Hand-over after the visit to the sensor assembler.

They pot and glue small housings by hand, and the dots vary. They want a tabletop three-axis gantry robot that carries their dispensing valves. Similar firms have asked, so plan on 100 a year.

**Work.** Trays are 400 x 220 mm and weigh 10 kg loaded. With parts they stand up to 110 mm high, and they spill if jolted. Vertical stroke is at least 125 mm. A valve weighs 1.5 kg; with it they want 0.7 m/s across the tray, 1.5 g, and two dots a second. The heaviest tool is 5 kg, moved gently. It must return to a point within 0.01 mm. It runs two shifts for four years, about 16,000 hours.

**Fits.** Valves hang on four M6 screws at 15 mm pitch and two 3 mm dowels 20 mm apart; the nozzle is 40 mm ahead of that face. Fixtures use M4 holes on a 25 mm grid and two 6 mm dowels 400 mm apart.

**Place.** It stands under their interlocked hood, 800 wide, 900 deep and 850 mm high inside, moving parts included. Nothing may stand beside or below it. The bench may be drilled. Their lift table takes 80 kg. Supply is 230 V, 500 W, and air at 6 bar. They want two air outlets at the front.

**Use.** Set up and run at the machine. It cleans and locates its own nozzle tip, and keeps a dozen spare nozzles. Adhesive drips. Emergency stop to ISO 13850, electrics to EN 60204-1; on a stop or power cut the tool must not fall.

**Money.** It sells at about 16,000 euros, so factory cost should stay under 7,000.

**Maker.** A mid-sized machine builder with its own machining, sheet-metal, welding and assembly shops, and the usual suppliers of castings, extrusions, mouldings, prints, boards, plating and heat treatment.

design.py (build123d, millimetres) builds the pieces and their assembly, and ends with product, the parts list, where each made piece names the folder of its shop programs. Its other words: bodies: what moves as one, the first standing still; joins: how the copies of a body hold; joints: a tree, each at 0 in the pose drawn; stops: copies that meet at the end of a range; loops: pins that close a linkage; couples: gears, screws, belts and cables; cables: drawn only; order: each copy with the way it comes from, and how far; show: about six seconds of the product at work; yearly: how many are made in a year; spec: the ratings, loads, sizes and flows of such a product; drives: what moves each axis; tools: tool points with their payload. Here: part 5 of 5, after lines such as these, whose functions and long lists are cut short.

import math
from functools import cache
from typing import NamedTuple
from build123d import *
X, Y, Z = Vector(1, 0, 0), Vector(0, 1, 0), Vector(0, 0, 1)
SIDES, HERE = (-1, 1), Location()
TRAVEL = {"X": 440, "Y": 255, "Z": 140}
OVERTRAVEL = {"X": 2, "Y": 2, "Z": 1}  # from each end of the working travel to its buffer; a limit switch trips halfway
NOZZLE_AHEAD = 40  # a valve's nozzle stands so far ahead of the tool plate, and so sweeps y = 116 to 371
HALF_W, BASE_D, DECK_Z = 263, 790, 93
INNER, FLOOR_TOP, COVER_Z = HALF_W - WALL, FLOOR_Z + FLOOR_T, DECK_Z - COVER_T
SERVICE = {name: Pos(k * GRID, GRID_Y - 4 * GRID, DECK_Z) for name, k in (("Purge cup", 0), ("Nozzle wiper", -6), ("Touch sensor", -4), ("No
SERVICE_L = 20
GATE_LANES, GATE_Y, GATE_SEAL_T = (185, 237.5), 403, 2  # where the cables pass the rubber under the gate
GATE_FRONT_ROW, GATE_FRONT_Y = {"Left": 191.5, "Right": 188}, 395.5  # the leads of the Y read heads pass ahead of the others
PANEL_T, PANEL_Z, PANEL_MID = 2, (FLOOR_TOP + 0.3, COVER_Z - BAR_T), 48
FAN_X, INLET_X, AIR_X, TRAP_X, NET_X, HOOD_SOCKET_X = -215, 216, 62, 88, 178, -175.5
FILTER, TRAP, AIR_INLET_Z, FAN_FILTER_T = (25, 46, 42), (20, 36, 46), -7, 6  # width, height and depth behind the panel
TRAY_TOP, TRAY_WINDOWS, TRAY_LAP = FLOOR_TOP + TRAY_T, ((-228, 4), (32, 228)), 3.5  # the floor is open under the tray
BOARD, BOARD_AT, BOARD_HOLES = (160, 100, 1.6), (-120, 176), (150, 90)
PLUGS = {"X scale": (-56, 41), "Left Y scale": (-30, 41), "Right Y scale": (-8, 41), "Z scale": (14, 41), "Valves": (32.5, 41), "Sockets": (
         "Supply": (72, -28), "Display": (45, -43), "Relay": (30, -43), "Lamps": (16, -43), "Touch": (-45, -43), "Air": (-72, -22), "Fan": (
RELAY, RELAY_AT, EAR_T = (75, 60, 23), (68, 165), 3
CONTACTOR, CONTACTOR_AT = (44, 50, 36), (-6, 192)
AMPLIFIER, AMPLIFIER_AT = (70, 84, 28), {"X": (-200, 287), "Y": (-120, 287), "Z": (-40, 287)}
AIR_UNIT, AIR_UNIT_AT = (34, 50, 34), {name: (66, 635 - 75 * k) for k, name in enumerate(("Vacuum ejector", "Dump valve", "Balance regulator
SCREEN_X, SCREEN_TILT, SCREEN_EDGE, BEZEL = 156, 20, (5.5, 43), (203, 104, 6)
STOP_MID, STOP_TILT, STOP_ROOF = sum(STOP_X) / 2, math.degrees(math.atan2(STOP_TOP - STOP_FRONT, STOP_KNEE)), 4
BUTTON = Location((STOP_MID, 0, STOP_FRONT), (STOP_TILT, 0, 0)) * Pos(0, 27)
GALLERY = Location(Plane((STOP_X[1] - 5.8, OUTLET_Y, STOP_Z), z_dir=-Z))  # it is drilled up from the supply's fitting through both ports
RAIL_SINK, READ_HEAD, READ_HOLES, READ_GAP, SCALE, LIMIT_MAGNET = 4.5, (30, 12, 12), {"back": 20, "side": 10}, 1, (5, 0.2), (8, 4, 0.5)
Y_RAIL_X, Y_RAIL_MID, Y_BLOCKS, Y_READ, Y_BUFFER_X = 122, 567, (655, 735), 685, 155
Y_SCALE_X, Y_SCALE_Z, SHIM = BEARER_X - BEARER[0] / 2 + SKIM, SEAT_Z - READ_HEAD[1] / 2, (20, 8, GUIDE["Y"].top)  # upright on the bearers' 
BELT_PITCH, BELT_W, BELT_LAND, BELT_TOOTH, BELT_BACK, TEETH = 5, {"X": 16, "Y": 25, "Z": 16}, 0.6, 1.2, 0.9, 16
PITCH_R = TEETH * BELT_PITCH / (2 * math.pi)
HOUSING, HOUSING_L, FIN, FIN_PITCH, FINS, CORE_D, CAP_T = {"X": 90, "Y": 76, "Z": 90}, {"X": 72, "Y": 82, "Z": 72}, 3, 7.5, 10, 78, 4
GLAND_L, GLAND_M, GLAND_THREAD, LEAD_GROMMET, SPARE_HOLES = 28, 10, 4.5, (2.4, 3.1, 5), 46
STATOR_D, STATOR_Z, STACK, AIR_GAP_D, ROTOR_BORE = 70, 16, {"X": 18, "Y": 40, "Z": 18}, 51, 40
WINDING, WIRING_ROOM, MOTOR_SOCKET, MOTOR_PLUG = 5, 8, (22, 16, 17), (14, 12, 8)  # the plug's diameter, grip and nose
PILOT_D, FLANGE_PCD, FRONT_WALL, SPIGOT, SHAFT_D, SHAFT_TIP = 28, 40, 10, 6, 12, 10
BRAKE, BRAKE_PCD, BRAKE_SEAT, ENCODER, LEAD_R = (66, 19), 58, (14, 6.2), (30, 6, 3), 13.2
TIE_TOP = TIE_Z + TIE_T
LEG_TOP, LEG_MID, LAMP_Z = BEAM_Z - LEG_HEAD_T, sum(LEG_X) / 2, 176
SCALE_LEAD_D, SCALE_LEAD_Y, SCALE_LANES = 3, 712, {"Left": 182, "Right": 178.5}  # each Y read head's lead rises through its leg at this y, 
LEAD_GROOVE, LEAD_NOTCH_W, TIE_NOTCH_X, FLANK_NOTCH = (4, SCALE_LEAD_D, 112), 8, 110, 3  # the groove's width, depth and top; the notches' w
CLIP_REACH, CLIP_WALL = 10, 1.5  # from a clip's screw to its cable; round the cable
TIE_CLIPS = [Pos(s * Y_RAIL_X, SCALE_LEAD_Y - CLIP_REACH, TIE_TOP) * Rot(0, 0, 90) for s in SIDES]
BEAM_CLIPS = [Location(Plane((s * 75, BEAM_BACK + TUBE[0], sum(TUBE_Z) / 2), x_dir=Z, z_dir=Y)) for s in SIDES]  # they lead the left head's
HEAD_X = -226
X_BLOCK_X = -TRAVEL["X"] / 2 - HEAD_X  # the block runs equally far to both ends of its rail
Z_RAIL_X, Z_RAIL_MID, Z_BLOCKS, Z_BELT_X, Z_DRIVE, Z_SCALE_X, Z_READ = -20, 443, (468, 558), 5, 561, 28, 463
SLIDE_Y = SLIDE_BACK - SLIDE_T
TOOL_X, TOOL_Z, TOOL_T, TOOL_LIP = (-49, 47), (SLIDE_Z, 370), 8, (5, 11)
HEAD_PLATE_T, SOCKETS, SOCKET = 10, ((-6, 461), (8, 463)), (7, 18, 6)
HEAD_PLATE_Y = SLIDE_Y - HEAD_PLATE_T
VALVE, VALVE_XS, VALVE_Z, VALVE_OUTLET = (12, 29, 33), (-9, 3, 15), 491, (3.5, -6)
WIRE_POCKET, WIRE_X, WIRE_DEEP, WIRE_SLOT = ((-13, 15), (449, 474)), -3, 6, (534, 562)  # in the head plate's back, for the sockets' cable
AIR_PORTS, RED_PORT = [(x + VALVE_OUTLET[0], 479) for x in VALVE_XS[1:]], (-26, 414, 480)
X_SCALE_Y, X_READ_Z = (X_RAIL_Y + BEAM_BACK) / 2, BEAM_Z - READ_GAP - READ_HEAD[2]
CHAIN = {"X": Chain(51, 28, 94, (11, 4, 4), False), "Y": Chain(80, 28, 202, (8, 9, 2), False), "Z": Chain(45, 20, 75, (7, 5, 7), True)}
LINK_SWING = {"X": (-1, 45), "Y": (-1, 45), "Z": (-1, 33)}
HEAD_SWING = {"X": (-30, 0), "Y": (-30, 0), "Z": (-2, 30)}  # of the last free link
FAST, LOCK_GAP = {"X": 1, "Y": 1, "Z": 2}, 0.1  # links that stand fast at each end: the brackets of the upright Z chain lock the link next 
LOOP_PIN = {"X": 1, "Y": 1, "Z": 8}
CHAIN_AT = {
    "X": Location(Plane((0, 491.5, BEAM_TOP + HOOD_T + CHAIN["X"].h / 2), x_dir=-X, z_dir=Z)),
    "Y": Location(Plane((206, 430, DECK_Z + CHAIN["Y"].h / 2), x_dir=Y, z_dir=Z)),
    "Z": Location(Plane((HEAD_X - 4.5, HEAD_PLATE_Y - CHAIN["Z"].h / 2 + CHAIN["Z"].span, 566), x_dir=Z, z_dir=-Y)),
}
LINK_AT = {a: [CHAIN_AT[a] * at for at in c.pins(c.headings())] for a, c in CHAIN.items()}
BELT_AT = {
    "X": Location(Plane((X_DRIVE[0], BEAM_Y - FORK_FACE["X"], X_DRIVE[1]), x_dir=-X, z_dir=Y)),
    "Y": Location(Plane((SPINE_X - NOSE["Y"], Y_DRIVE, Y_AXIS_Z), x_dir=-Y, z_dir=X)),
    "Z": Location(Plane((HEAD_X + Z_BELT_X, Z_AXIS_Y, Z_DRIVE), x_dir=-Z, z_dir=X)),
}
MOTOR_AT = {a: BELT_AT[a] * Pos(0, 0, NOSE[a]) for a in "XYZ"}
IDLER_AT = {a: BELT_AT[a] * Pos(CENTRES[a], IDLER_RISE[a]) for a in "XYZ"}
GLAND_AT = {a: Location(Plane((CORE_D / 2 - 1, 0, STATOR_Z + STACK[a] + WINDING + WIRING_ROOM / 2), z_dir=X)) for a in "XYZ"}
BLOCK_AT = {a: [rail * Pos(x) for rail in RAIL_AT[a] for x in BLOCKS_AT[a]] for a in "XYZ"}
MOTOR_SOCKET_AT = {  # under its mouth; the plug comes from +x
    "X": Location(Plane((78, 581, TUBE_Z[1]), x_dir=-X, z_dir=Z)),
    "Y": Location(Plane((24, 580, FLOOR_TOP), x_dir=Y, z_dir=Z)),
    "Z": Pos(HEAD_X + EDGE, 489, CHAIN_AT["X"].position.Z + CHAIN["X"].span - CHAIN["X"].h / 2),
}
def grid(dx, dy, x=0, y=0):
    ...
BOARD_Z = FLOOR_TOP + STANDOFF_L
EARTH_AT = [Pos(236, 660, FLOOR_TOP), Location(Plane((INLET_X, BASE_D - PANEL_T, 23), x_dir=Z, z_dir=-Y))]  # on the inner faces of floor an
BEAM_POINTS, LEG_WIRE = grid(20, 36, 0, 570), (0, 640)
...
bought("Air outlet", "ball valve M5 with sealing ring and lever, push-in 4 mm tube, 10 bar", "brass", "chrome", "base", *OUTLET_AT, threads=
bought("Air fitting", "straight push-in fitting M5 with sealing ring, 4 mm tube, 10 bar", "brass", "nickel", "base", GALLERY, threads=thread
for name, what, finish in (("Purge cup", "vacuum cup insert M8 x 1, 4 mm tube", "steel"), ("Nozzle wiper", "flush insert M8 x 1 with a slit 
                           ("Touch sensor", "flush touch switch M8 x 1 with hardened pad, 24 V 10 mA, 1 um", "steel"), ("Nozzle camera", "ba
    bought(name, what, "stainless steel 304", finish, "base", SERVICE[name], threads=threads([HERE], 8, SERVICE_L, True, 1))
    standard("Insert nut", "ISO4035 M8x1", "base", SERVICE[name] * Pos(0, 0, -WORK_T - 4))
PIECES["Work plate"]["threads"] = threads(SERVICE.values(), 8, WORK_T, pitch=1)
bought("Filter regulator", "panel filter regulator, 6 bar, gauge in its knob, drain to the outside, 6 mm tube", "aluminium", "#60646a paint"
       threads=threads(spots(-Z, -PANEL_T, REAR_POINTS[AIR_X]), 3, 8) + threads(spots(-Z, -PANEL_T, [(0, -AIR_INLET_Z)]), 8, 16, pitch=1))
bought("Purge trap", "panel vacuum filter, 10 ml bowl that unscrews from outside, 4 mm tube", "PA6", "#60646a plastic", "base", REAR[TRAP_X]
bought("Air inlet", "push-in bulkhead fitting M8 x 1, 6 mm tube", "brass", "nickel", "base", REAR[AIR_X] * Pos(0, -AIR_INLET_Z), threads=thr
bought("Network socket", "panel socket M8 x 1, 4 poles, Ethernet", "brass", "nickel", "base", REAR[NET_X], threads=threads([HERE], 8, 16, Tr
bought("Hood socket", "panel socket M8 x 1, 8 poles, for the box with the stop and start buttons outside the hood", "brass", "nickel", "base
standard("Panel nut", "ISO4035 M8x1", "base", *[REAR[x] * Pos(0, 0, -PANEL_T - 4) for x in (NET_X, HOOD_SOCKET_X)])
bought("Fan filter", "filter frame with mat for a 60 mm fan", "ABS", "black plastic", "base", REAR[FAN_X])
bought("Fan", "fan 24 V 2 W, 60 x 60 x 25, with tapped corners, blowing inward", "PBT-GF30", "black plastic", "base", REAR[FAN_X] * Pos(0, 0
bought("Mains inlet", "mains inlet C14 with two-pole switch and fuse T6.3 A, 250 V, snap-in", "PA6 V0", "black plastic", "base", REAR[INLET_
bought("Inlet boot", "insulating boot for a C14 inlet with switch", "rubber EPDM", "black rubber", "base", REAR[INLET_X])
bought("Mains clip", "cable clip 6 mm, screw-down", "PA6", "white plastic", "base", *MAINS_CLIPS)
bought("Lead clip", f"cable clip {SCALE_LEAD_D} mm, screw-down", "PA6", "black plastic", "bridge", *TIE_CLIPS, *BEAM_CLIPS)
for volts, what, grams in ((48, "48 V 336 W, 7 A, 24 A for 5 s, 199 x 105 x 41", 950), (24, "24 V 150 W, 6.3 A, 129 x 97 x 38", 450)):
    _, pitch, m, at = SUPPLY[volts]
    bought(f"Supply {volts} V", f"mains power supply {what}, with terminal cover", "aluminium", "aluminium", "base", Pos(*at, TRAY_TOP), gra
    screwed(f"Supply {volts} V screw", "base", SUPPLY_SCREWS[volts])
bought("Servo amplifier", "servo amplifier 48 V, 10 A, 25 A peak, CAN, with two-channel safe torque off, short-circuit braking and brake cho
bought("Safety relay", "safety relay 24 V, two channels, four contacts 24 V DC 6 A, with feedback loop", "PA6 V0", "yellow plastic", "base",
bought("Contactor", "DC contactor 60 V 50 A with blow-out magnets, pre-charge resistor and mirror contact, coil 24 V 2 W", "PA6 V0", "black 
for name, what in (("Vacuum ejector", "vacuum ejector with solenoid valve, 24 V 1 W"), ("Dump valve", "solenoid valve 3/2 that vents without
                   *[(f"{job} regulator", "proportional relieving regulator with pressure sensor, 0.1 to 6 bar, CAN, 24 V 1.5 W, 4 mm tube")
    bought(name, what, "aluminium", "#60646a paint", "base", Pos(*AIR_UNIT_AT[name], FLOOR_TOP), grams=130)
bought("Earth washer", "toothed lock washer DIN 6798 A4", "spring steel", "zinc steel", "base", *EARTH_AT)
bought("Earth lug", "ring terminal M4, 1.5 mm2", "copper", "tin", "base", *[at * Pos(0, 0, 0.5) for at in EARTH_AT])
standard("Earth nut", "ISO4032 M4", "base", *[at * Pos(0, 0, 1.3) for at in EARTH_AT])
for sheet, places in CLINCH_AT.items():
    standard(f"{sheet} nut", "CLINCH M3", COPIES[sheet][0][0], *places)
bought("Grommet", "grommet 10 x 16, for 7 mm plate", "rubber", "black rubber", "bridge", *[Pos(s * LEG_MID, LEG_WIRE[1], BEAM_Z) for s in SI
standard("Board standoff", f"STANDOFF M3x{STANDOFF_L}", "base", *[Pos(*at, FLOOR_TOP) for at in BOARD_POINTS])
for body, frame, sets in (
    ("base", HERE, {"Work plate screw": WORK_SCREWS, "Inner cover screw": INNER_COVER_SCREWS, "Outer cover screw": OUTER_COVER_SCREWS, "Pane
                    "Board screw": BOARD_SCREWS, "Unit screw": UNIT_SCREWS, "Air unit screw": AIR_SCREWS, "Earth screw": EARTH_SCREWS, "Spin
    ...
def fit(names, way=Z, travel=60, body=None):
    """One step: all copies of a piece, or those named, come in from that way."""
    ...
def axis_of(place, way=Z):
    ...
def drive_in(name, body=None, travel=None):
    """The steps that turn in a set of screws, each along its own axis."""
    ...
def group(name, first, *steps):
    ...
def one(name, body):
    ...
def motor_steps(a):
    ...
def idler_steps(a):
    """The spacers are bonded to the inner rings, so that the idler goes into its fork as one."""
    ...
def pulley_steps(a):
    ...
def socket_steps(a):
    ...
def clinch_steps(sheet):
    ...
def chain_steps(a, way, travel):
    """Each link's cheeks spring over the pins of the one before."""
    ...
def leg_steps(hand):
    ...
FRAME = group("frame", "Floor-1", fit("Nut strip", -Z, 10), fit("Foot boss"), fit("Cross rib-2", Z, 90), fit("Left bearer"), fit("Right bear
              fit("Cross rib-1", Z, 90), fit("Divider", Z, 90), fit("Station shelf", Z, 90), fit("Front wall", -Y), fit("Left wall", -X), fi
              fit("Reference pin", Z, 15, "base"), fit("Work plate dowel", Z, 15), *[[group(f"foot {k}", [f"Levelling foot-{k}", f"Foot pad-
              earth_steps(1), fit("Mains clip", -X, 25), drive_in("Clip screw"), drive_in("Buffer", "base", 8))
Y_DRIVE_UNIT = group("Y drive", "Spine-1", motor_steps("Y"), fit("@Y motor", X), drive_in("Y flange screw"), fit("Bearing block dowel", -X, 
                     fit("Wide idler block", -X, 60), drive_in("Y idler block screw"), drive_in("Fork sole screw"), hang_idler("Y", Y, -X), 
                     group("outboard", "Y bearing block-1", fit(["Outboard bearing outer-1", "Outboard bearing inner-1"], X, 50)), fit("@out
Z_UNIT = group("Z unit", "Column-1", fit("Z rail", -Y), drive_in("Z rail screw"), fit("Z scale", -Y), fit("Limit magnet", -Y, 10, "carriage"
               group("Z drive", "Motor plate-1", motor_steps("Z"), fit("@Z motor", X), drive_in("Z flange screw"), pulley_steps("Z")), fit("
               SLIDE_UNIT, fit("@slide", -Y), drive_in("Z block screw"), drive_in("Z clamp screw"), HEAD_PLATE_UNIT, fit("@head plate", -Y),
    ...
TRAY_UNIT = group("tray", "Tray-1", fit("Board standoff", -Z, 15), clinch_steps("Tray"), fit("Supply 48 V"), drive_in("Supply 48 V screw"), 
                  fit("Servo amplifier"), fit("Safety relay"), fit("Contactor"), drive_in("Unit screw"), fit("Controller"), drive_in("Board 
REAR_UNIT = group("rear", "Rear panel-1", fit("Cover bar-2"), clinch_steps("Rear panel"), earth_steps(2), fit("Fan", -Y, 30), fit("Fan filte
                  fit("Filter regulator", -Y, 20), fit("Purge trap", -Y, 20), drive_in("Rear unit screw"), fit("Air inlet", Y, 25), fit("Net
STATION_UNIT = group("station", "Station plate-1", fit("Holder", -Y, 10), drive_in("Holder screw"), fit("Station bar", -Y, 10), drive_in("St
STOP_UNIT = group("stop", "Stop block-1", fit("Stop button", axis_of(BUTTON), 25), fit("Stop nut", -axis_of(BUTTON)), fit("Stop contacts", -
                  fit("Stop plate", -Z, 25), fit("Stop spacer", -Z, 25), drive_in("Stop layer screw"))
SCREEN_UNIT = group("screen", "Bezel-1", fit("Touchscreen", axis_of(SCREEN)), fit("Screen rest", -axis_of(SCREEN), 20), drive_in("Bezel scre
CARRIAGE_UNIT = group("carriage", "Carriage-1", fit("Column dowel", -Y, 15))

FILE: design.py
BUFFER_UNIT = group("buffers", "Buffer block-1", drive_in("Buffer", "carriage", 8))
TIE_UNIT = group("tie", "Tie plate-1", fit("Reference pin", -Z, 10, "bridge"), fit("Head shim", -Z, 10), fit("Read head", -Z, 10, "bridge"), drive_in("Y head screw"), fit("Foot dowel", Z, 15),
                 fit(each("Lead clip")[:len(TIE_CLIPS)], Z, 10), drive_in("Tie clip screw"))
ORDER = group(
    "all", "@frame", fit("Y rail"), drive_in("Y rail screw"), *[fit(copy, -s * X, 10) for s, copy in zip(SIDES, each("Y scale"))], fit("Limit magnet", X, 10, "base"), fit("Y block", Y, 180),
    Y_DRIVE_UNIT, {"put": ["@Y drive"], "path": [[0, 5, 0], [0, 0, 110]]}, drive_in("Spine screw"), socket_steps("Y"), *[fit(name, Z, 90) for name in AIR_UNIT_AT], drive_in("Air unit screw"),
    TIE_UNIT, {"put": ["@tie"], "path": [[0, 0, 3.5], [0, -80, 0], [0, 0, 80]]}, drive_in("Y block screw"), drive_in("Y clamp screw"), fit("Cover bar-1"), drive_in("Cover bar screw"),
    REAR_UNIT, fit("@rear", Y), drive_in("Panel screw"), fit("Left inner cover"), fit("Right inner cover"), drive_in("Inner cover screw"),
    leg_steps("Left"), fit("@Left leg"), leg_steps("Right"), fit("@Right leg"), drive_in("Leg screw"), fit("Leg lamp", axis_of(LAMP_AT), 20), fit("Grommet", Z, 15), fit("Beam dowel", Z, 15),
    group("beam", "Beam plate-1", fit("Beam tube", Y)), fit("@beam"), drive_in("Beam screw"), fit("X scale", -Z, 10), fit("Limit magnet", -Z, 10, "bridge"), fit("X rail", -Y), drive_in("X rail screw"), fit("X block", -X, 90),
    fit("X stop", Y, 20), drive_in("X stop screw"), motor_steps("X"), fit("@X motor", Y), drive_in("X flange screw"), socket_steps("X"), pulley_steps("X"), CARRIAGE_UNIT, fit("@carriage", -Y, 90), drive_in("X block screw"),
    fit("Read head", Y, 45, "carriage"), drive_in("X head screw"), BUFFER_UNIT, fit("@buffers", Y, 30), drive_in("Buffer block screw"), fit("Clamp pad", X, 40, "carriage"),
    idler_steps("X"), fit("@X idler", -Y, 45), {"put": ["X belt-1"], "in_place": "wound"}, {"put": ["X belt clamp-1"], "path": [[0, 0, 3.5], [40, 0, 0], [0, -45, 0]]}, drive_in("X clamp screw"),
    fit("Idler block", -X, 70), drive_in("X idler block screw"), fit("Idler axle", -Y, 60, "bridge"), drive_in("Take-up screw"),
    fit("Drive block", -Y), drive_in("Drive block screw"), group("hood", "Belt cover-1", clinch_steps("Belt cover")), fit("@hood"), drive_in("Belt cover screw"), drive_in("Strip screw"),
    fit("Y chain bracket", Y), drive_in("Y bracket screw"), fit(each("Lead clip")[len(TIE_CLIPS):], Y, 10), drive_in("Beam clip screw"), Z_UNIT, fit("@Z unit", -Y, 80), drive_in("Column screw"),
    TRAY_UNIT, fit("@tray", Z, 90), drive_in("Tray screw"), STATION_UNIT, fit("@station"), drive_in("Rack screw"), STOP_UNIT, fit("@stop"), drive_in("Stop block screw"),
    SCREEN_UNIT, fit("@screen", Z, 90), drive_in("Rest screw"), fit("Left outer cover", -X, 120),
    group("gate", "Right outer cover-1", clinch_steps("Right outer cover"), fit("Gate seal", -Z, 10)), {"put": ["@gate"], "path": [[0, 0, 4], [120, 0, 0]]}, drive_in("Outer cover screw"),
    chain_steps("Y", X, 100), chain_steps("X", Y, 70), socket_steps("Z"), chain_steps("Z", Z, 60), drive_in("Chain foot screw", travel=32), drive_in("Chain head screw", travel=32),
    group("work plate", "Work plate-1", *[fit(name, Z, 25) for name in SERVICE], fit("Insert nut", -Z, 15)), fit("@work plate"), drive_in("Work plate screw"))["steps"]

# ---- Joins
WELDS = [("Floor-1", other) for other in ["Left wall-1", "Right wall-1", "Front wall-1", "Left bearer-1", "Right bearer-1", "Divider-1", "Station shelf-1", "Nut strip-1", *each("Cross rib"), *each("Foot boss"), "Rear rib-1", *each("Outer web")]]
WELDS += [(f"{hand} wall-1", other) for k, hand in enumerate(HANDS) for other in ["Front wall-1", *each("Cross rib"), f"Outer web-{k + 1}", f"Side ledge-{k + 1}"]]
WELDS += [(f"{hand} bearer-1", other) for k, hand in enumerate(HANDS) for other in ("Cross rib-2", "Rear rib-1", f"Outer web-{k + 1}")]
WELDS += [("Cross rib-2", seat) for seat in each("Bar seat")] + [("Station shelf-1", "Divider-1"), ("Rear panel-1", "Cover bar-2"), ("Beam plate-1", "Beam tube-1")]
for k, hand in enumerate(HANDS):
    blade, flank, front, back, head = *[f"{hand} leg {part}-1" for part in ("blade", "flank", "front", "back")], f"Leg head-{k + 1}"
    WELDS += [(blade, front), (blade, back), (flank, front), (flank, back), (head, blade), (head, flank)]
JOINS = [[*pair, "weld"] for pair in WELDS]  # TIG; the long seams are stitches, 20 in every 80
JOINS += [[copy, "Tray-1", "press"] for copy in each("Board standoff")] + [[copy, "Tie plate-1", "press"] for copy in each("Foot dowel")] + [[copy, "Carriage-1", "press"] for copy in each("Column dowel")]
JOINS += [[f"Beam dowel-{k}", f"Leg head-{k}", "press"] for k in (1, 2)] + [[f"Leg lamp-{k + 1}", f"{hand} leg front-1", "snap"] for k, hand in enumerate(HANDS)]
JOINS += [[copy, f"{sheet}-1", "press"] for sheet in CLINCH_AT for copy in each(f"{sheet} nut")] + [[copy, "Head plate-1", "glue"] for copy in each("Tool socket")]
JOINS += [[f"Sub-D plug-{k}", f"Encoder interface-{k}", "press"] for k in (1, 2)]  # pushed home, and held by two jack screws that aren't drawn
JOINS += [["Gate seal-1", "Right outer cover-1", "glue"], ["Touchscreen-1", "Bezel-1", "glue"], ["Mains inlet-1", "Rear panel-1", "snap"], ["X scale-1", "Beam plate-1", "glue"], ["Z scale-1", "Column-1", "glue"]]
JOINS += [[f"Y scale-{k + 1}", f"{hand} bearer-1", "glue"] for k, hand in enumerate(HANDS)]
JOINS += [[copy, seat, "glue"] for body, seat in (("base", "Left bearer-1"), ("bridge", "Beam plate-1"), ("carriage", "Column-1")) for copy in each("Limit magnet", body)]
JOINS += [[copy, seat, "press"] for body, seat in (("base", "Left bearer-1"), ("bridge", "Tie plate-1")) for copy in each("Reference pin", body)]
JOINS += [[f"Work plate dowel-{k}", f"Cross rib-{k}", "press"] for k in (1, 2)] + [[copy, "Y motor housing-1", "press"] for copy in each("Bearing block dowel")]
JOINS += [["Outboard bearing outer-1", "Y bearing block-1", "glue"], ["Outboard bearing inner-1", "Y motor shaft-1", "glue"], ["Inlet boot-1", "Mains inlet-1", "press"]]
JOINS += [[*pair, "glue"] for pair in zip(each("Foot pad"), each("Levelling foot"))]
JOINTS, LOOPS, COUPLES, STOPS, DRIVES = [], [], [], [], []
STRUCK = {"X": [each("X stop"), each("Buffer", "carriage")], "Y": [["Tie plate-1"] * 2, each("Buffer", "base")[::2]], "Z": [["Column-1"] * 2, each("Z buffer")]}

for a, way, low, speed in (("Y", Y, -TRAVEL["Y"], 800), ("X", X, 0, 800), ("Z", Z, -TRAVEL["Z"], 500)):
    limits = [low - OVERTRAVEL[a], low + TRAVEL[a] + OVERTRAVEL[a]]
    force = [int(1000 * torque / PITCH_R) for torque in TORQUE[a]]
    fixed, moving, rotor, idler, prefix = CARRIER[a], CARRIED[a], f"{a} rotor", f"{a} idler", "Y motor" if a == "Y" else "Motor"
    housing, cap, shaft, pulley, wheel = one(f"{prefix} housing", fixed), f"{a} motor cap-1", f"{a} motor shaft-1", one(sized(a, "Pulley"), rotor), one(sized(a, "Idler"), idler)
    JOINS += [[one(f"{prefix} stator", fixed), housing, "glue"], [one(f"{prefix} rotor", rotor), shaft, "glue"], [one("Encoder magnet", rotor), shaft, "glue"], [one("Motor encoder", fixed), cap, "glue"],
              [one("Front bearing outer", fixed), housing, "glue"], [one("Front bearing inner", rotor), shaft, "press"], [one("Rear bearing outer", fixed), cap, "glue"], [one("Rear bearing inner", rotor), shaft, "press"]]
    JOINS += [[ring, wheel, "glue"] for ring in each(sized(a, "Idler bearing outer"), idler)] + [[one("Lead grommet", fixed), cap, "press"], [one("Motor plug", fixed), one("Motor socket", fixed), "press"]]
    JOINS += [[*pair, "glue"] for pair in zip(each(sized(a, "Idler spacer"), fixed), each(sized(a, "Idler bearing inner"), fixed))]
    JOINTS.append({"name": a, "type": "slide", "on": fixed, "moves": moving, "at": list(BLOCK_AT[a][0].position), "axis": list(way), "range": limits})
    JOINTS += [{"name": body, "type": "hinge", "on": fixed, "moves": body, "at": list(at.position), "axis": [round(v) for v in axis_of(at)]} for body, at in ((rotor, BELT_AT[a]), (idler, IDLER_AT[a]))]
    COUPLES += [{"follows": rotor, "drive": a, "ratio": -360 / (TEETH * BELT_PITCH), "between": [f"{a} belt clamp-1", pulley], "belt": f"{a} belt-1"},
                {"follows": idler, "drive": rotor, "between": [wheel, pulley], "belt": f"{a} belt-1"}]
    STOPS += [{"joint": a, "at": end, "between": pair} for end, *pair in zip(limits, *STRUCK[a])]
    DRIVES.append({"joint": a, "by": [one(f"{prefix} stator", fixed), one(f"{prefix} rotor", rotor)], "rated": force[0], "peak": force[1], "speed": speed, "brake": a == "Z"})


def link_hinge(a, k):
    """The link that link k hangs on, the pin between them, and the way that a bend turns it."""
    return (k - 1, k, -1) if k < LOOP_PIN[a] else (k + 1, k + 1, 1)


for a, c in CHAIN.items():  # each link hangs on its neighbour away from the pin that closes the loop
    turns, bodies, axis, middle = c.headings(), LINK_BODY[a], [round(v) for v in axis_of(CHAIN_AT[a], Y)], LOOP_PIN[a]
    for k in (*range(FAST[a], middle), *range(len(bodies) - 1 - FAST[a], middle - 1, -1)):
        on, pin, way = link_hinge(a, k)
        swing = (HEAD_SWING if bodies[on] in (CARRIED[a], CARRIER[a]) else LINK_SWING)[a]
        JOINTS.append({"name": bodies[k], "type": "hinge", "on": bodies[on], "moves": bodies[k], "at": list(LINK_AT[a][pin].position), "axis": axis,
                       "range": sorted(way * (end - turns[pin] + turns[pin - 1]) for end in swing), "limp": True})
    LOOPS.append({"between": [bodies[middle], bodies[middle - 1]], "at": list(LINK_AT[a][middle].position), "axis": axis})
BODIES = {body: [copy for name in COPIES for copy in each(name, body)] for body in ("base", *[joint["moves"] for joint in JOINTS])}


def axis_pose(a, travel):
    """An axis about that far from home, and its chain's hinges."""
    c = CHAIN[a]
    home, now = c.headings(), c.headings(abs(travel) / 2 / c.pitch)
    first = now.index(180)
    run = len(now) - FAST[a] - first
    now[first:-FAST[a]] = [180 + math.degrees(math.asin((c.pins(now)[first].position.Z - c.span) / run / c.pitch))] * run
    reach = c.pins(home)[-1].position.X - c.pins(now)[-1].position.X
    hinges = {LINK_BODY[a][k]: link_hinge(a, k) for k in range(FAST[a], len(now) - FAST[a])}
    return {a: round(math.copysign(reach, travel), 2), **{name: round(way * (now[pin] - now[pin - 1] - home[pin] + home[pin - 1]), 3) for name, (_, pin, way) in hinges.items()}}


def show(*moves, rate=20):
    """Each move starts and ends softly."""
    steps, pose = [], dict.fromkeys("XYZ", 0)
    for target, seconds in moves:
        n = round(seconds * rate)
        for k in range(1, n + 1):
            share = (1 - math.cos(math.pi * k / n)) / 2
            move = {name: value for a, end in target.items() for name, value in axis_pose(a, pose[a] + (end - pose[a]) * share).items()}
            steps.append({"move": move, "seconds": 1 / rate, "steady": True})
        pose.update(target)
    return steps


SHOW = show(({"Y": -150, "X": 120}, 1), ({"Z": -138}, 0.6), ({"X": 400}, 0.9), ({"Y": -250}, 0.6), ({"X": 120}, 0.9), ({"Y": -150}, 0.6), ({"Z": 0}, 0.6), ({"X": 0, "Y": 0}, 1))


# ---- Cables and tubes
BLACK_LEAD, WHITE_LEAD, EARTH_LEAD, BAY_Z, PLUG_Z = "black rubber", "white plastic", "#9ab52a plastic", 62, BOARD_Z + BOARD[2] + 6


def lead(d, finish, *way):
    """A cable through corner points, which are rounded; a body's name says what carries the points after it."""
    points, body = [], "base"
    for item in way:
        if isinstance(item, str):
            body = item
        else:
            points.append((body, Vector(item)))
    ways = [(b - a).normalized() for (_, a), (_, b) in zip(points, points[1:])]
    through = [(*points[0], ways[0])]
    for (body, p), u, v in zip(points[1:], ways, ways[1:]):
        ease = 3.2 * d * math.tan(math.radians(u.get_angle(v)) / 2)
        through += [(body, p - u * ease, u), (body, p + v * ease, v)] if ease > 0.05 else [(body, p, u)]
    through.append((*points[-1], ways[-1]))
    return {"d": d, "finish": finish, "through": [[body, [round(v, 2) for v in p], [round(v, 3) for v in u]] for body, p, u in through]}


def in_chain(a, across):
    """A lane through an energy chain, from its fixed end link to its moving one."""
    links = list(zip(LINK_BODY[a], LINK_AT[a]))[:1 + sum(CHAIN[a].links[:2])]
    return [*[item for body, at in links for item in (body, (at * Pos(0, across)).position)], CARRIED[a]]


def plug(name, z=PLUG_Z):
    return BOARD_AT[0] + PLUGS[name][0], BOARD_AT[1] + PLUGS[name][1], z


def from_plug(name, *way):
    return [plug(name), plug(name, way[0][2]), *way]


def head(*points):
    return [(HEAD_X + x, y, z) for x, y, z in points]


def to_bridge(x, z=BAY_Z):
    """Out of the electronics bay, up through the deck and round the Y chain."""
    deck = CHAIN_AT["Y"].position
    return [(x, GATE_Y, z), (x, GATE_Y, deck.Z), *in_chain("Y", deck.X - x)]


def to_carriage(x, y, lift, z=BAY_Z):
    """On over the beam and round the X chain."""
    mouth, top = CHAIN_AT["X"].position, CHAIN_AT["Y"].position.Z + CHAIN["Y"].span
    turn = 606 - (x - 190) / 2
    return [*to_bridge(x, z), (x, turn, top), (160, turn, top + 2), (100, 545 + (y - mouth.Y) / 3, 346 + lift), (45, y, mouth.Z), *in_chain("X", mouth.Y - y)]


def to_slide(x, y, lift, lane):
    """On up behind the column and over the Z chain."""
    mouth, top = CHAIN_AT["Z"].position, CHAIN_AT["X"].position.Z + CHAIN["X"].span
    return [*to_carriage(x, y, lift), *head((-2, y, top), (-2, y, top + 36), (lane, mouth.Y, 545)), *in_chain("Z", mouth.X - HEAD_X - lane)]


def across_bay(name, y, x):
    return from_plug(name, (plug(name)[0], y, BAY_Z), (x, y, BAY_Z))


def from_amplifier(a, shift, *way):
    x, y = AMPLIFIER_AT[a]
    return [(x + shift, y + 35, TRAY_TOP + AMPLIFIER[2] + 5), *way]


def y_scale_lead(hand):
    """A high-flex lead, tied to the combs at both ends of the Y chain. Beyond the chain it lies fast on the bridge: down through its leg, and over the tie plate to its read head."""
    s, d, deck, lane, gate = HANDS[hand], SCALE_LEAD_D, CHAIN_AT["Y"].position, SCALE_LANES[hand], GATE_FRONT_ROW[hand]
    row, over, top, lift = 241 + 2 * s, BAY_Z + 4, deck.Z + CHAIN["Y"].span, d / 2 + CLIP_WALL
    x, groove, grommet = s * (Y_SCALE_X - READ_GAP - READ_HEAD[2] / 2), s * (BLADE_X + d / 2), s * (LEG_MID + d)
    _, back, clipped = (BEAM_CLIPS[0] * Pos(CLIP_REACH, 0, lift)).position
    turn, low = back - (lane - SCALE_LANES["Right"]), top - 7  # it passes under the cables that go on to the head
    bay = [*across_bay(f"{hand} Y scale", row, 110), (lane - 7, row, over), (lane - 7, 368, over), (gate, GATE_FRONT_Y, over + 8), (gate, GATE_FRONT_Y, deck.Z), (lane, 416, deck.Z)]
    beam = [(140, turn, low), (grommet, LEG_WIRE[1], low)] if s > 0 else [(140, turn, low), (120, back, low), (95, back, clipped), (-100, back, clipped), (grommet, LEG_WIRE[1], clipped)]
    leg = [(grommet, LEG_WIRE[1], 228), *[(s * 135, SCALE_LEAD_Y, z) for z in (150, 120)], (groove, SCALE_LEAD_Y, LEAD_GROOVE[2] - 8)]
    tie = [(groove, SCALE_LEAD_Y, TIE_TOP + lift), (x, SCALE_LEAD_Y, TIE_TOP + lift), (x, SCALE_LEAD_Y, Y_SCALE_Z), (x, Y_READ + READ_HEAD[0] / 2, Y_SCALE_Z)]
    return lead(d, BLACK_LEAD, *bay, *in_chain("Y", deck.X - lane), (lane, 630, top), (lane, turn, low), *beam, *leg, *tie)


def lamp_way(side):
    tail, x = (LAMP_AT * Pos(0, 0, -14)).position, side * LEG_MID
    return [(x, LEG_WIRE[1], 285), (x, LEG_WIRE[1], 225), (x, 660, 200), (x, 660, tail.Z + 6), (x, tail.Y, tail.Z)]


def encoder_wires(a):
    """Four single wires, to the joints in the room behind the winding."""
    back, gland, wall = HOUSING_L[a], GLAND_AT[a].position.Z, STATOR_D / 2 - 1.2
    for x, y in grid(0.9, 0.9):
        lane = 2 * y + x
        corners = [(LEAD_R + x, y, back + CAP_T - ENCODER[2]), (LEAD_R + x, y, back - SPIGOT + 0.9), (wall, lane, back - SPIGOT + 0.9), Vector(wall, lane, gland + 2).rotate(Axis.Z, 13), (wall - 7, lane + 3, gland - 1)]
        yield lead(0.8, WHITE_LEAD, CARRIER[a], *[(MOTOR_AT[a] * Pos(p)).position for p in corners])


def lug(k, x, y):
    return (EARTH_AT[k] * Pos(x, y, 2.5)).position


def under(name, z=DECK_Z - SERVICE_L):
    return SERVICE[name].position.X, SERVICE[name].position.Y, z


def gland_way(a, reach):
    return [(MOTOR_AT[a] * GLAND_AT[a] * Pos(0, 0, z)).position for z in (GLAND_L + reach, -GLAND_THREAD)]


def socket_way(a, *xs):
    """Points on the axis of a motor's connector."""
    return [(MOTOR_SOCKET_AT[a] * Pos(x, 0, MOTOR_SOCKET[2] / 2)).position for x in xs]


def air_unit(name, x, y, z):
    return AIR_UNIT_AT[name][0] + x, AIR_UNIT_AT[name][1] + y, FLOOR_TOP + z


STRIP_Z, RELAY_Y, X_MOUTH_Z = TRAY_TOP + AMPLIFIER[2] + 5, RELAY_AT[1] + 23, CHAIN_AT["X"].position.Z + CHAIN["X"].span
COIL_Y, COIL_Z, TAIL, GRIP, CLIP_Z, WIRE_Y = CONTACTOR_AT[1] + 18, TRAY_TOP + CONTACTOR[2] + 5, -MOTOR_SOCKET[0], MOTOR_PLUG[1], FLOOR_TOP + 4.5, SLIDE_Y - WIRE_DEEP / 2
AIR_LINE = list(AIR_UNIT_AT)
CABLES = [
    # mains: the inlet's switch and fuse feed both supplies; the floor and the rear panel each have an earth screw of their own
    lead(6, "grey plastic", (230, 760, PANEL_MID - 7), (230, 704, PANEL_MID - 7), (248, 640, CLIP_Z), (248, 410, CLIP_Z), (224, 372, 36), (224, 324, 36)),
    lead(5, "grey plastic", (143, 321.5, 33), (143, 321.5, 74), (105, 329.5, 74), (105, 329.5, 33)),
    lead(3, EARTH_LEAD, (198, 758, PANEL_MID), (198, 704, PANEL_MID), lug(0, -30, 12), lug(0, -2, 12)),
    lead(3, EARTH_LEAD, (198, 758, PANEL_MID), (198, 733, PANEL_MID), (184, 733, 26), lug(1, 0, 32), lug(1, 0, 16)),
    # 48 V through the contactor to the amplifiers; 24 V to the controller, and from there to the relay
    lead(6, "red plastic", (162, 321.5, 33), (162, 321.5, 77), (122, 232, 77), (50, COIL_Y, 72), (11, COIL_Y, COIL_Z)),
    lead(6, "red plastic", (-14, COIL_Y + 5, COIL_Z), (-14, 270, COIL_Z), (-14, 317, STRIP_Z)),
    *[lead(6, "red plastic", (x - 30, 322, STRIP_Z), (x - 50, 322, STRIP_Z)) for x, _ in (AMPLIFIER_AT["Z"], AMPLIFIER_AT["Y"])],
    lead(5, "blue plastic", *from_plug("Supply", (-10, 148, 72), (28, 240, 72), (28, 329.5, 72), (28, 329.5, 33))),
    lead(4, "blue plastic", *from_plug("Relay", (-30, 140, 64), (42, 140, 64), (42, RELAY_Y, 64), (42, RELAY_Y, 48))),
    lead(5, "blue plastic", *from_plug("Tool relay", (-10, 176, 68), (54, RELAY_Y, 68), (54, RELAY_Y, 48))),
    # the buttons outside the hood to the controller's board, which passes their stop channels on in the relay's cable
    lead(4, "yellow plastic", *from_plug("Hood", (-201, 230, 63), (-201, 700, 63), (HOOD_SOCKET_X, 758, PANEL_MID), (HOOD_SOCKET_X, BASE_D - 16, PANEL_MID))),
    # the stop button to the relay; the relay to the contactor's coil and mirror contact, and to both torque-off inputs of each amplifier
    lead(4, "yellow plastic", (BUTTON * Pos(0, 0, -38)).position, (STOP_MID, 52, 29), (-205, 100, 29), (-205, 144, 29), (-205, 144, 70), (66, 144, 70), (66, RELAY_Y, 70), (66, RELAY_Y, 48)),
    lead(4, "yellow plastic", (78, RELAY_Y, 48), (78, RELAY_Y, 78), (0, COIL_Y, 78), (0, COIL_Y, COIL_Z + 4)),
    lead(4, "yellow plastic", (88, RELAY_Y, 48), (88, RELAY_Y, 67), (60, 250, 67), (-22, 322, 67), (-22, 322, STRIP_Z + 4)),
    *[lead(4, "yellow plastic", (x + 26, 322, STRIP_Z + 4), (x + 26, 322, 67), (x + 55, 322, 67), (x + 55, 322, STRIP_Z + 4)) for x, _ in (AMPLIFIER_AT["X"], AMPLIFIER_AT["Y"])],
    # bus, display, network, fan and air units
    lead(4, "violet plastic", *from_plug("Bus", (-192, 260, 67), (-192, 322, 67), (-192, 322, STRIP_Z + 4))),
    *[lead(4, "violet plastic", (x + 16, 322, STRIP_Z + 4), (x + 16, 322, 72), (x + 64, 322, 72), (x + 64, 322, STRIP_Z + 4)) for x, _ in (AMPLIFIER_AT["X"], AMPLIFIER_AT["Y"])],
    lead(4, BLACK_LEAD, *from_plug("Display", (-30, 137, 54), (85, 132, 54), (85, 82, 58), (SCREEN_X - 42, 82, 58))),
    lead(5, "green plastic", (NET_X, BASE_D - 16, PANEL_MID), (NET_X, 760, PANEL_MID), (NET_X, 716, 52), (186, 660, 30), (186, 420, 30), (182, 366, 69.5), (182, 122, 69.5), (182, 94, 61)),
    lead(2.5, BLACK_LEAD, *from_plug("Fan", (-238, 190, 58), (-232, 360, 58), (-250, 400, 58), (-250, 770, 58), (-250, 770, 40), (FAN_X - 29, 776, 24))),
    lead(4, BLACK_LEAD, *from_plug("Air", (-150, 232, 64), (-30, 236, 64), (80, 336, 64), (80, 380, 64), air_unit(AIR_LINE[-1], 0, -10, 48), air_unit(AIR_LINE[-1], 0, 13, 39))),
    *[lead(4, BLACK_LEAD, air_unit(near, 0, 21, 39), air_unit(far, 0, 15, 39)) for far, near in zip(AIR_LINE, AIR_LINE[1:])],
    # the touch sensor and the camera, with enough lead to lift the work plate
    lead(3, BLACK_LEAD, *from_plug("Touch", (-165, 175, 52), (-100, 175, 52), under("Touch sensor", 52), under("Touch sensor"))),
    lead(3, BLACK_LEAD, under("Nozzle camera"), under("Nozzle camera", 60), (-10, 132, 60), (92, 124, 60), (92, 91, 62), (SCREEN_X - 42, 91, 62)),

    # motors: a screened hybrid cable to each socket, and a short lead from its plug into the motor
    lead(8, BLACK_LEAD, *from_amplifier("Y", 0, (-120, 322, 78), (-50, 310, 78), (24, 310, 68), (24, 372, 55), *socket_way("Y", -130, TAIL))),
    lead(8, BLACK_LEAD, *from_amplifier("X", -12, (-212, 322, 78), (-160, 296, 78), (120, 296, 78), (190, 296, 72), (190, 362, 54), *to_bridge(190, 54), (190, 596, 309), (145, 590, 309), *socket_way("X", TAIL - 14, TAIL))),
    lead(8, BLACK_LEAD, *from_amplifier("Z", 0, (-40, 322, 78), (10, 286, 78), (120, 286, 78), (213, 286, 72), (213, 362, 54), *to_carriage(213, 489, 0, 54), *head((-30, 489, X_MOUTH_Z)), *socket_way("Z", TAIL))),
    lead(6, BLACK_LEAD, *socket_way("Y", GRIP, GRIP + 12), *gland_way("Y", 8)),
    lead(6, BLACK_LEAD, "bridge", *socket_way("X", GRIP, GRIP + 21), *gland_way("X", 124)),
    lead(6, BLACK_LEAD, "carriage", *socket_way("Z", GRIP, GRIP + 18), *gland_way("Z", 24)),
    *[wire for a in "XYZ" for wire in encoder_wires(a)],
    lead(2, WHITE_LEAD, "carriage", *[(MOTOR_AT["Z"] * Pos(x, y, z)).position for x, y, z in ((30, -2, GLAND_AT["Z"].position.Z), (20, -20, GLAND_AT["Z"].position.Z), (14, -26, HOUSING_L["Z"] - SPIGOT - BRAKE[1]))]),
    # scales with their limit switches, and the height sensor
    *[y_scale_lead(hand) for hand in HANDS],
    lead(4, WHITE_LEAD, *across_bay("X scale", 262, 230), *to_carriage(230, 503.5, -5), *head((-8, 503.5, X_MOUTH_Z), (-8, 503.5, 484), (-57.5, 478, 484), (-57.5, 451.5, 484), (-57.5, 451.5, 397))),
    lead(3, BLACK_LEAD, "carriage", *head((X_BLOCK_X - 15, X_SCALE_Y, 245), (-40, X_SCALE_Y, 245), (-40, 463, 245), (-40, 463, 270), (-57.5, 451.5, 282), (-57.5, 451.5, 296))),
    lead(2.5, BLACK_LEAD, "carriage", *head((-79, 434, 322), (-79, 434, 347), (-79, 451.5, 347), (-70, 451.5, 347))),
    lead(3, WHITE_LEAD, *across_bay("Z scale", 256, 221.5), *to_slide(221.5, 495, -8, 11), *head((11, 399, 608), (11, 378, 608), (40, 378, 608), (40, 387, 588), (40, 387, 573))),
    lead(2.5, BLACK_LEAD, "slide", *head((Z_SCALE_X + 7, 431, Z_READ), (44, 431, Z_READ), (44, 387, Z_READ), (44, 387, 472))),
    # valves, tool sockets, tool terminal and lamps
    lead(4, BLACK_LEAD, *across_bay("Valves", 274, 201), *to_slide(201, 477.5, 6, 4), *head((4, 399, 580), (3, 391, 555))),
    *[lead(3, BLACK_LEAD, "slide", *head((x + 3, 391, 552), (x + 9, 391, 552))) for x in VALVE_XS[:2]],
    lead(5, BLACK_LEAD, *across_bay("Sockets", 250, 206), *to_slide(206, 482.3, 3, WIRE_X), *head((WIRE_X, 399, 590), (WIRE_X, 401, 560), (WIRE_X, WIRE_Y, 545), (WIRE_X, WIRE_Y, 474))),
    *[lead(2, BLACK_LEAD, "slide", *head((WIRE_X, WIRE_Y + 1.5, 474), (x, WIRE_Y + 1.5, z + 4))) for x, z in SOCKETS],
    lead(4, BLACK_LEAD, *across_bay("Tool", 268, 196.5), *to_slide(196.5, 473, 6, -19), *head((-19, 399, 552), (-45, 399, 530), (-72, 399, 524), (-82, 399, 510))),
    lead(2.5, BLACK_LEAD, *across_bay("Lamps", 280, 218.5), *to_bridge(218.5), (218.5, 602, 311), (LEG_MID + 20, 602, 311), (LEG_MID, LEG_WIRE[1], 309), *lamp_way(1)),
    lead(2.5, BLACK_LEAD, "bridge", *lamp_way(1)[:0:-1], (LEG_MID, LEG_WIRE[1], 262), (-LEG_MID, LEG_WIRE[1], 262), *lamp_way(-1)[1:]),
    # air: the filter regulator feeds the ejector, and through the dump valve both regulators and the outlets at the front
    lead(6, "blue plastic", (56, BASE_D - PANEL_T - FILTER[2], 34), air_unit(AIR_LINE[0], -10, 25, 21)),
    *[lead(6, "blue plastic", air_unit(far, -10, -25, 21), air_unit(near, -10, 25, 21)) for far, near in zip(AIR_LINE, AIR_LINE[1:])],
    lead(4, WHITE_LEAD, air_unit("Balance regulator", -17, 0, 28), (35, 485, 41), (35, 400, 41), (35, 336, 68), (90, 336, 80), (180, 336, 80), (234.5, 336, BAY_Z), *to_carriage(234.5, 508, -5),
         *head((-4, 508, X_MOUTH_Z), (-4, 508, 482), (-41.8, 480, 482), (-41.8, 453, 482), (-41.8, 453, 273), (-42.5, 439, 273))),
    lead(4, WHITE_LEAD, air_unit("Dispense regulator", -17, 10, 22), (32, 420, 35), (42, 380, 40), (42, 341, 66), (90, 341, 80), (180, 341, 80), (225.5, 341, BAY_Z), *to_slide(225.5, 499, -8, -12),
         *head((-12, 399, 572), (-21, 399, 550), (-31, 399, 505), (-15, 399, 505))),
    lead(4, "blue plastic", air_unit("Dispense regulator", -17, -10, 12), (34, 400, 25), (14, 370, 40), (14, 338, 58), (-222, 338, 58), (-222, 140, 56), (-222, 105, 26), (GALLERY.position.X, 60, 26),
         *[GALLERY.position - Z * drop for drop in (33, 8)]),
    *[lead(4, WHITE_LEAD, "slide", *head((x, HEAD_PLATE_Y + VALVE_OUTLET[1], VALVE_Z + 1), (x, HEAD_PLATE_Y + VALVE_OUTLET[1], z + 2))) for x, z in AIR_PORTS],
    lead(4, "grey plastic", "slide", *head((-5.5, 403, VALVE_Z + 1), (-5.5, 396, RED_PORT[2]), (-32, 393, RED_PORT[2]), (-32, 412, RED_PORT[2]))),
    # suction: purge cup, trap, ejector
    lead(4, "blue plastic", under("Purge cup"), under("Purge cup", 56), (24, 150, 58), (24, 195, 60), (88, 300, 60), (88, 362, 56), (88, 700, 56), (TRAP_X, BASE_D - PANEL_T - TRAP[2], 56)),
    lead(4, "blue plastic", (TRAP_X, BASE_D - PANEL_T - TRAP[2], 38), (TRAP_X, 720, 38), air_unit(AIR_LINE[0], 10, 50, 21), air_unit(AIR_LINE[0], 10, 25, 21)),
]

product = {
    "name": "Tabletop three-axis gantry robot",
    "yearly": 100,
    "pieces": PIECES,
    "bodies": BODIES,
    "joins": JOINS,
    "joints": JOINTS,
    "loops": LOOPS,
    "stops": STOPS,
    "couples": COUPLES,
    "drives": DRIVES,
    # 230 V 6.3 A: inlet with switch and fuse -> both supplies; earth to the screws in floor and rear panel, and to both supplies.
    # 48 V 7 A, 24 A peak (48 V supply; the controller holds its mean over ten seconds to 260 W) -> contactor (50 A, with pre-charge) -> three amplifiers (10 A, 25 A peak) -> X, Y and Z motors (8.2 A, 23 A peak), each by a screened
    #   8 mm cable (3 x 0.75 mm2, two pairs for the absolute encoder, one for a brake) and a keyed connector; the Z amplifier switches the brake (24 V 0.33 A).
    # 24 V 6.3 A (24 V supply) -> controller, which splits it:
    #   control rail, fuse 2 A -> safety relay with the contactor's coil, display, amplifiers' logic (bus cable with CAN), fan, leg lamps, three valves (valve cable),
    #     ejector and both regulators (air cable with CAN), height sensor (in the X scale's cable), touch sensor;
    #   tool rail, 4 A in all, plug-in fuse 5 A -> a contact of the safety relay -> tool terminal (switched; tool cable), both sockets (socket cable, with CAN, a trigger
    #     output and a ready input) and, behind a 0.5 A fuse, the dump valve (air cable).
    # 5 V 1 A (controller) -> four read heads: both Y heads by their own leads in the Y chain, X and Z through their interfaces; RS-422 inputs on the controller, which finds home by each scale's
    #   reference mark; the two limit switches of X, left Y and Z come in by the same cables, and stop their drive.
    # 5 V (the display's computer, USB) -> nozzle camera.
    # Hood socket: two stop channels, the start button and a spare pair; the stop channels cross the controller's board on tracks of their own.
    # Stop button: two NC contacts, in series with the two of the stop button outside the hood -> safety relay, which drops both torque-off inputs of each amplifier, the contactor and the tool rail, and tells the controller;
    #   the amplifiers short the motors, the Z brake closes, and the dump valve vents the air.
    "cables": CABLES,
    "tools": [{"on": "Tool plate-1", "at": [HEAD_X, SLIDE_Y - TOOL_T - NOZZLE_AHEAD, sum(TOOL_Z) / 2], "payload_kg": 5}],
    "order": [FRAME, *ORDER],
    "show": SHOW,
    "spec": {"grams": 65000, "size": [660, 790, 750], "volts": 230, "watts": 500,
             "flows": [{"of": "air", "bar": 6, "in": list(GALLERY.position - Z * 15), "out": list((at * Pos(0, 0, 31)).position), "bore": 2.5} for at in OUTLET_AT]},
}
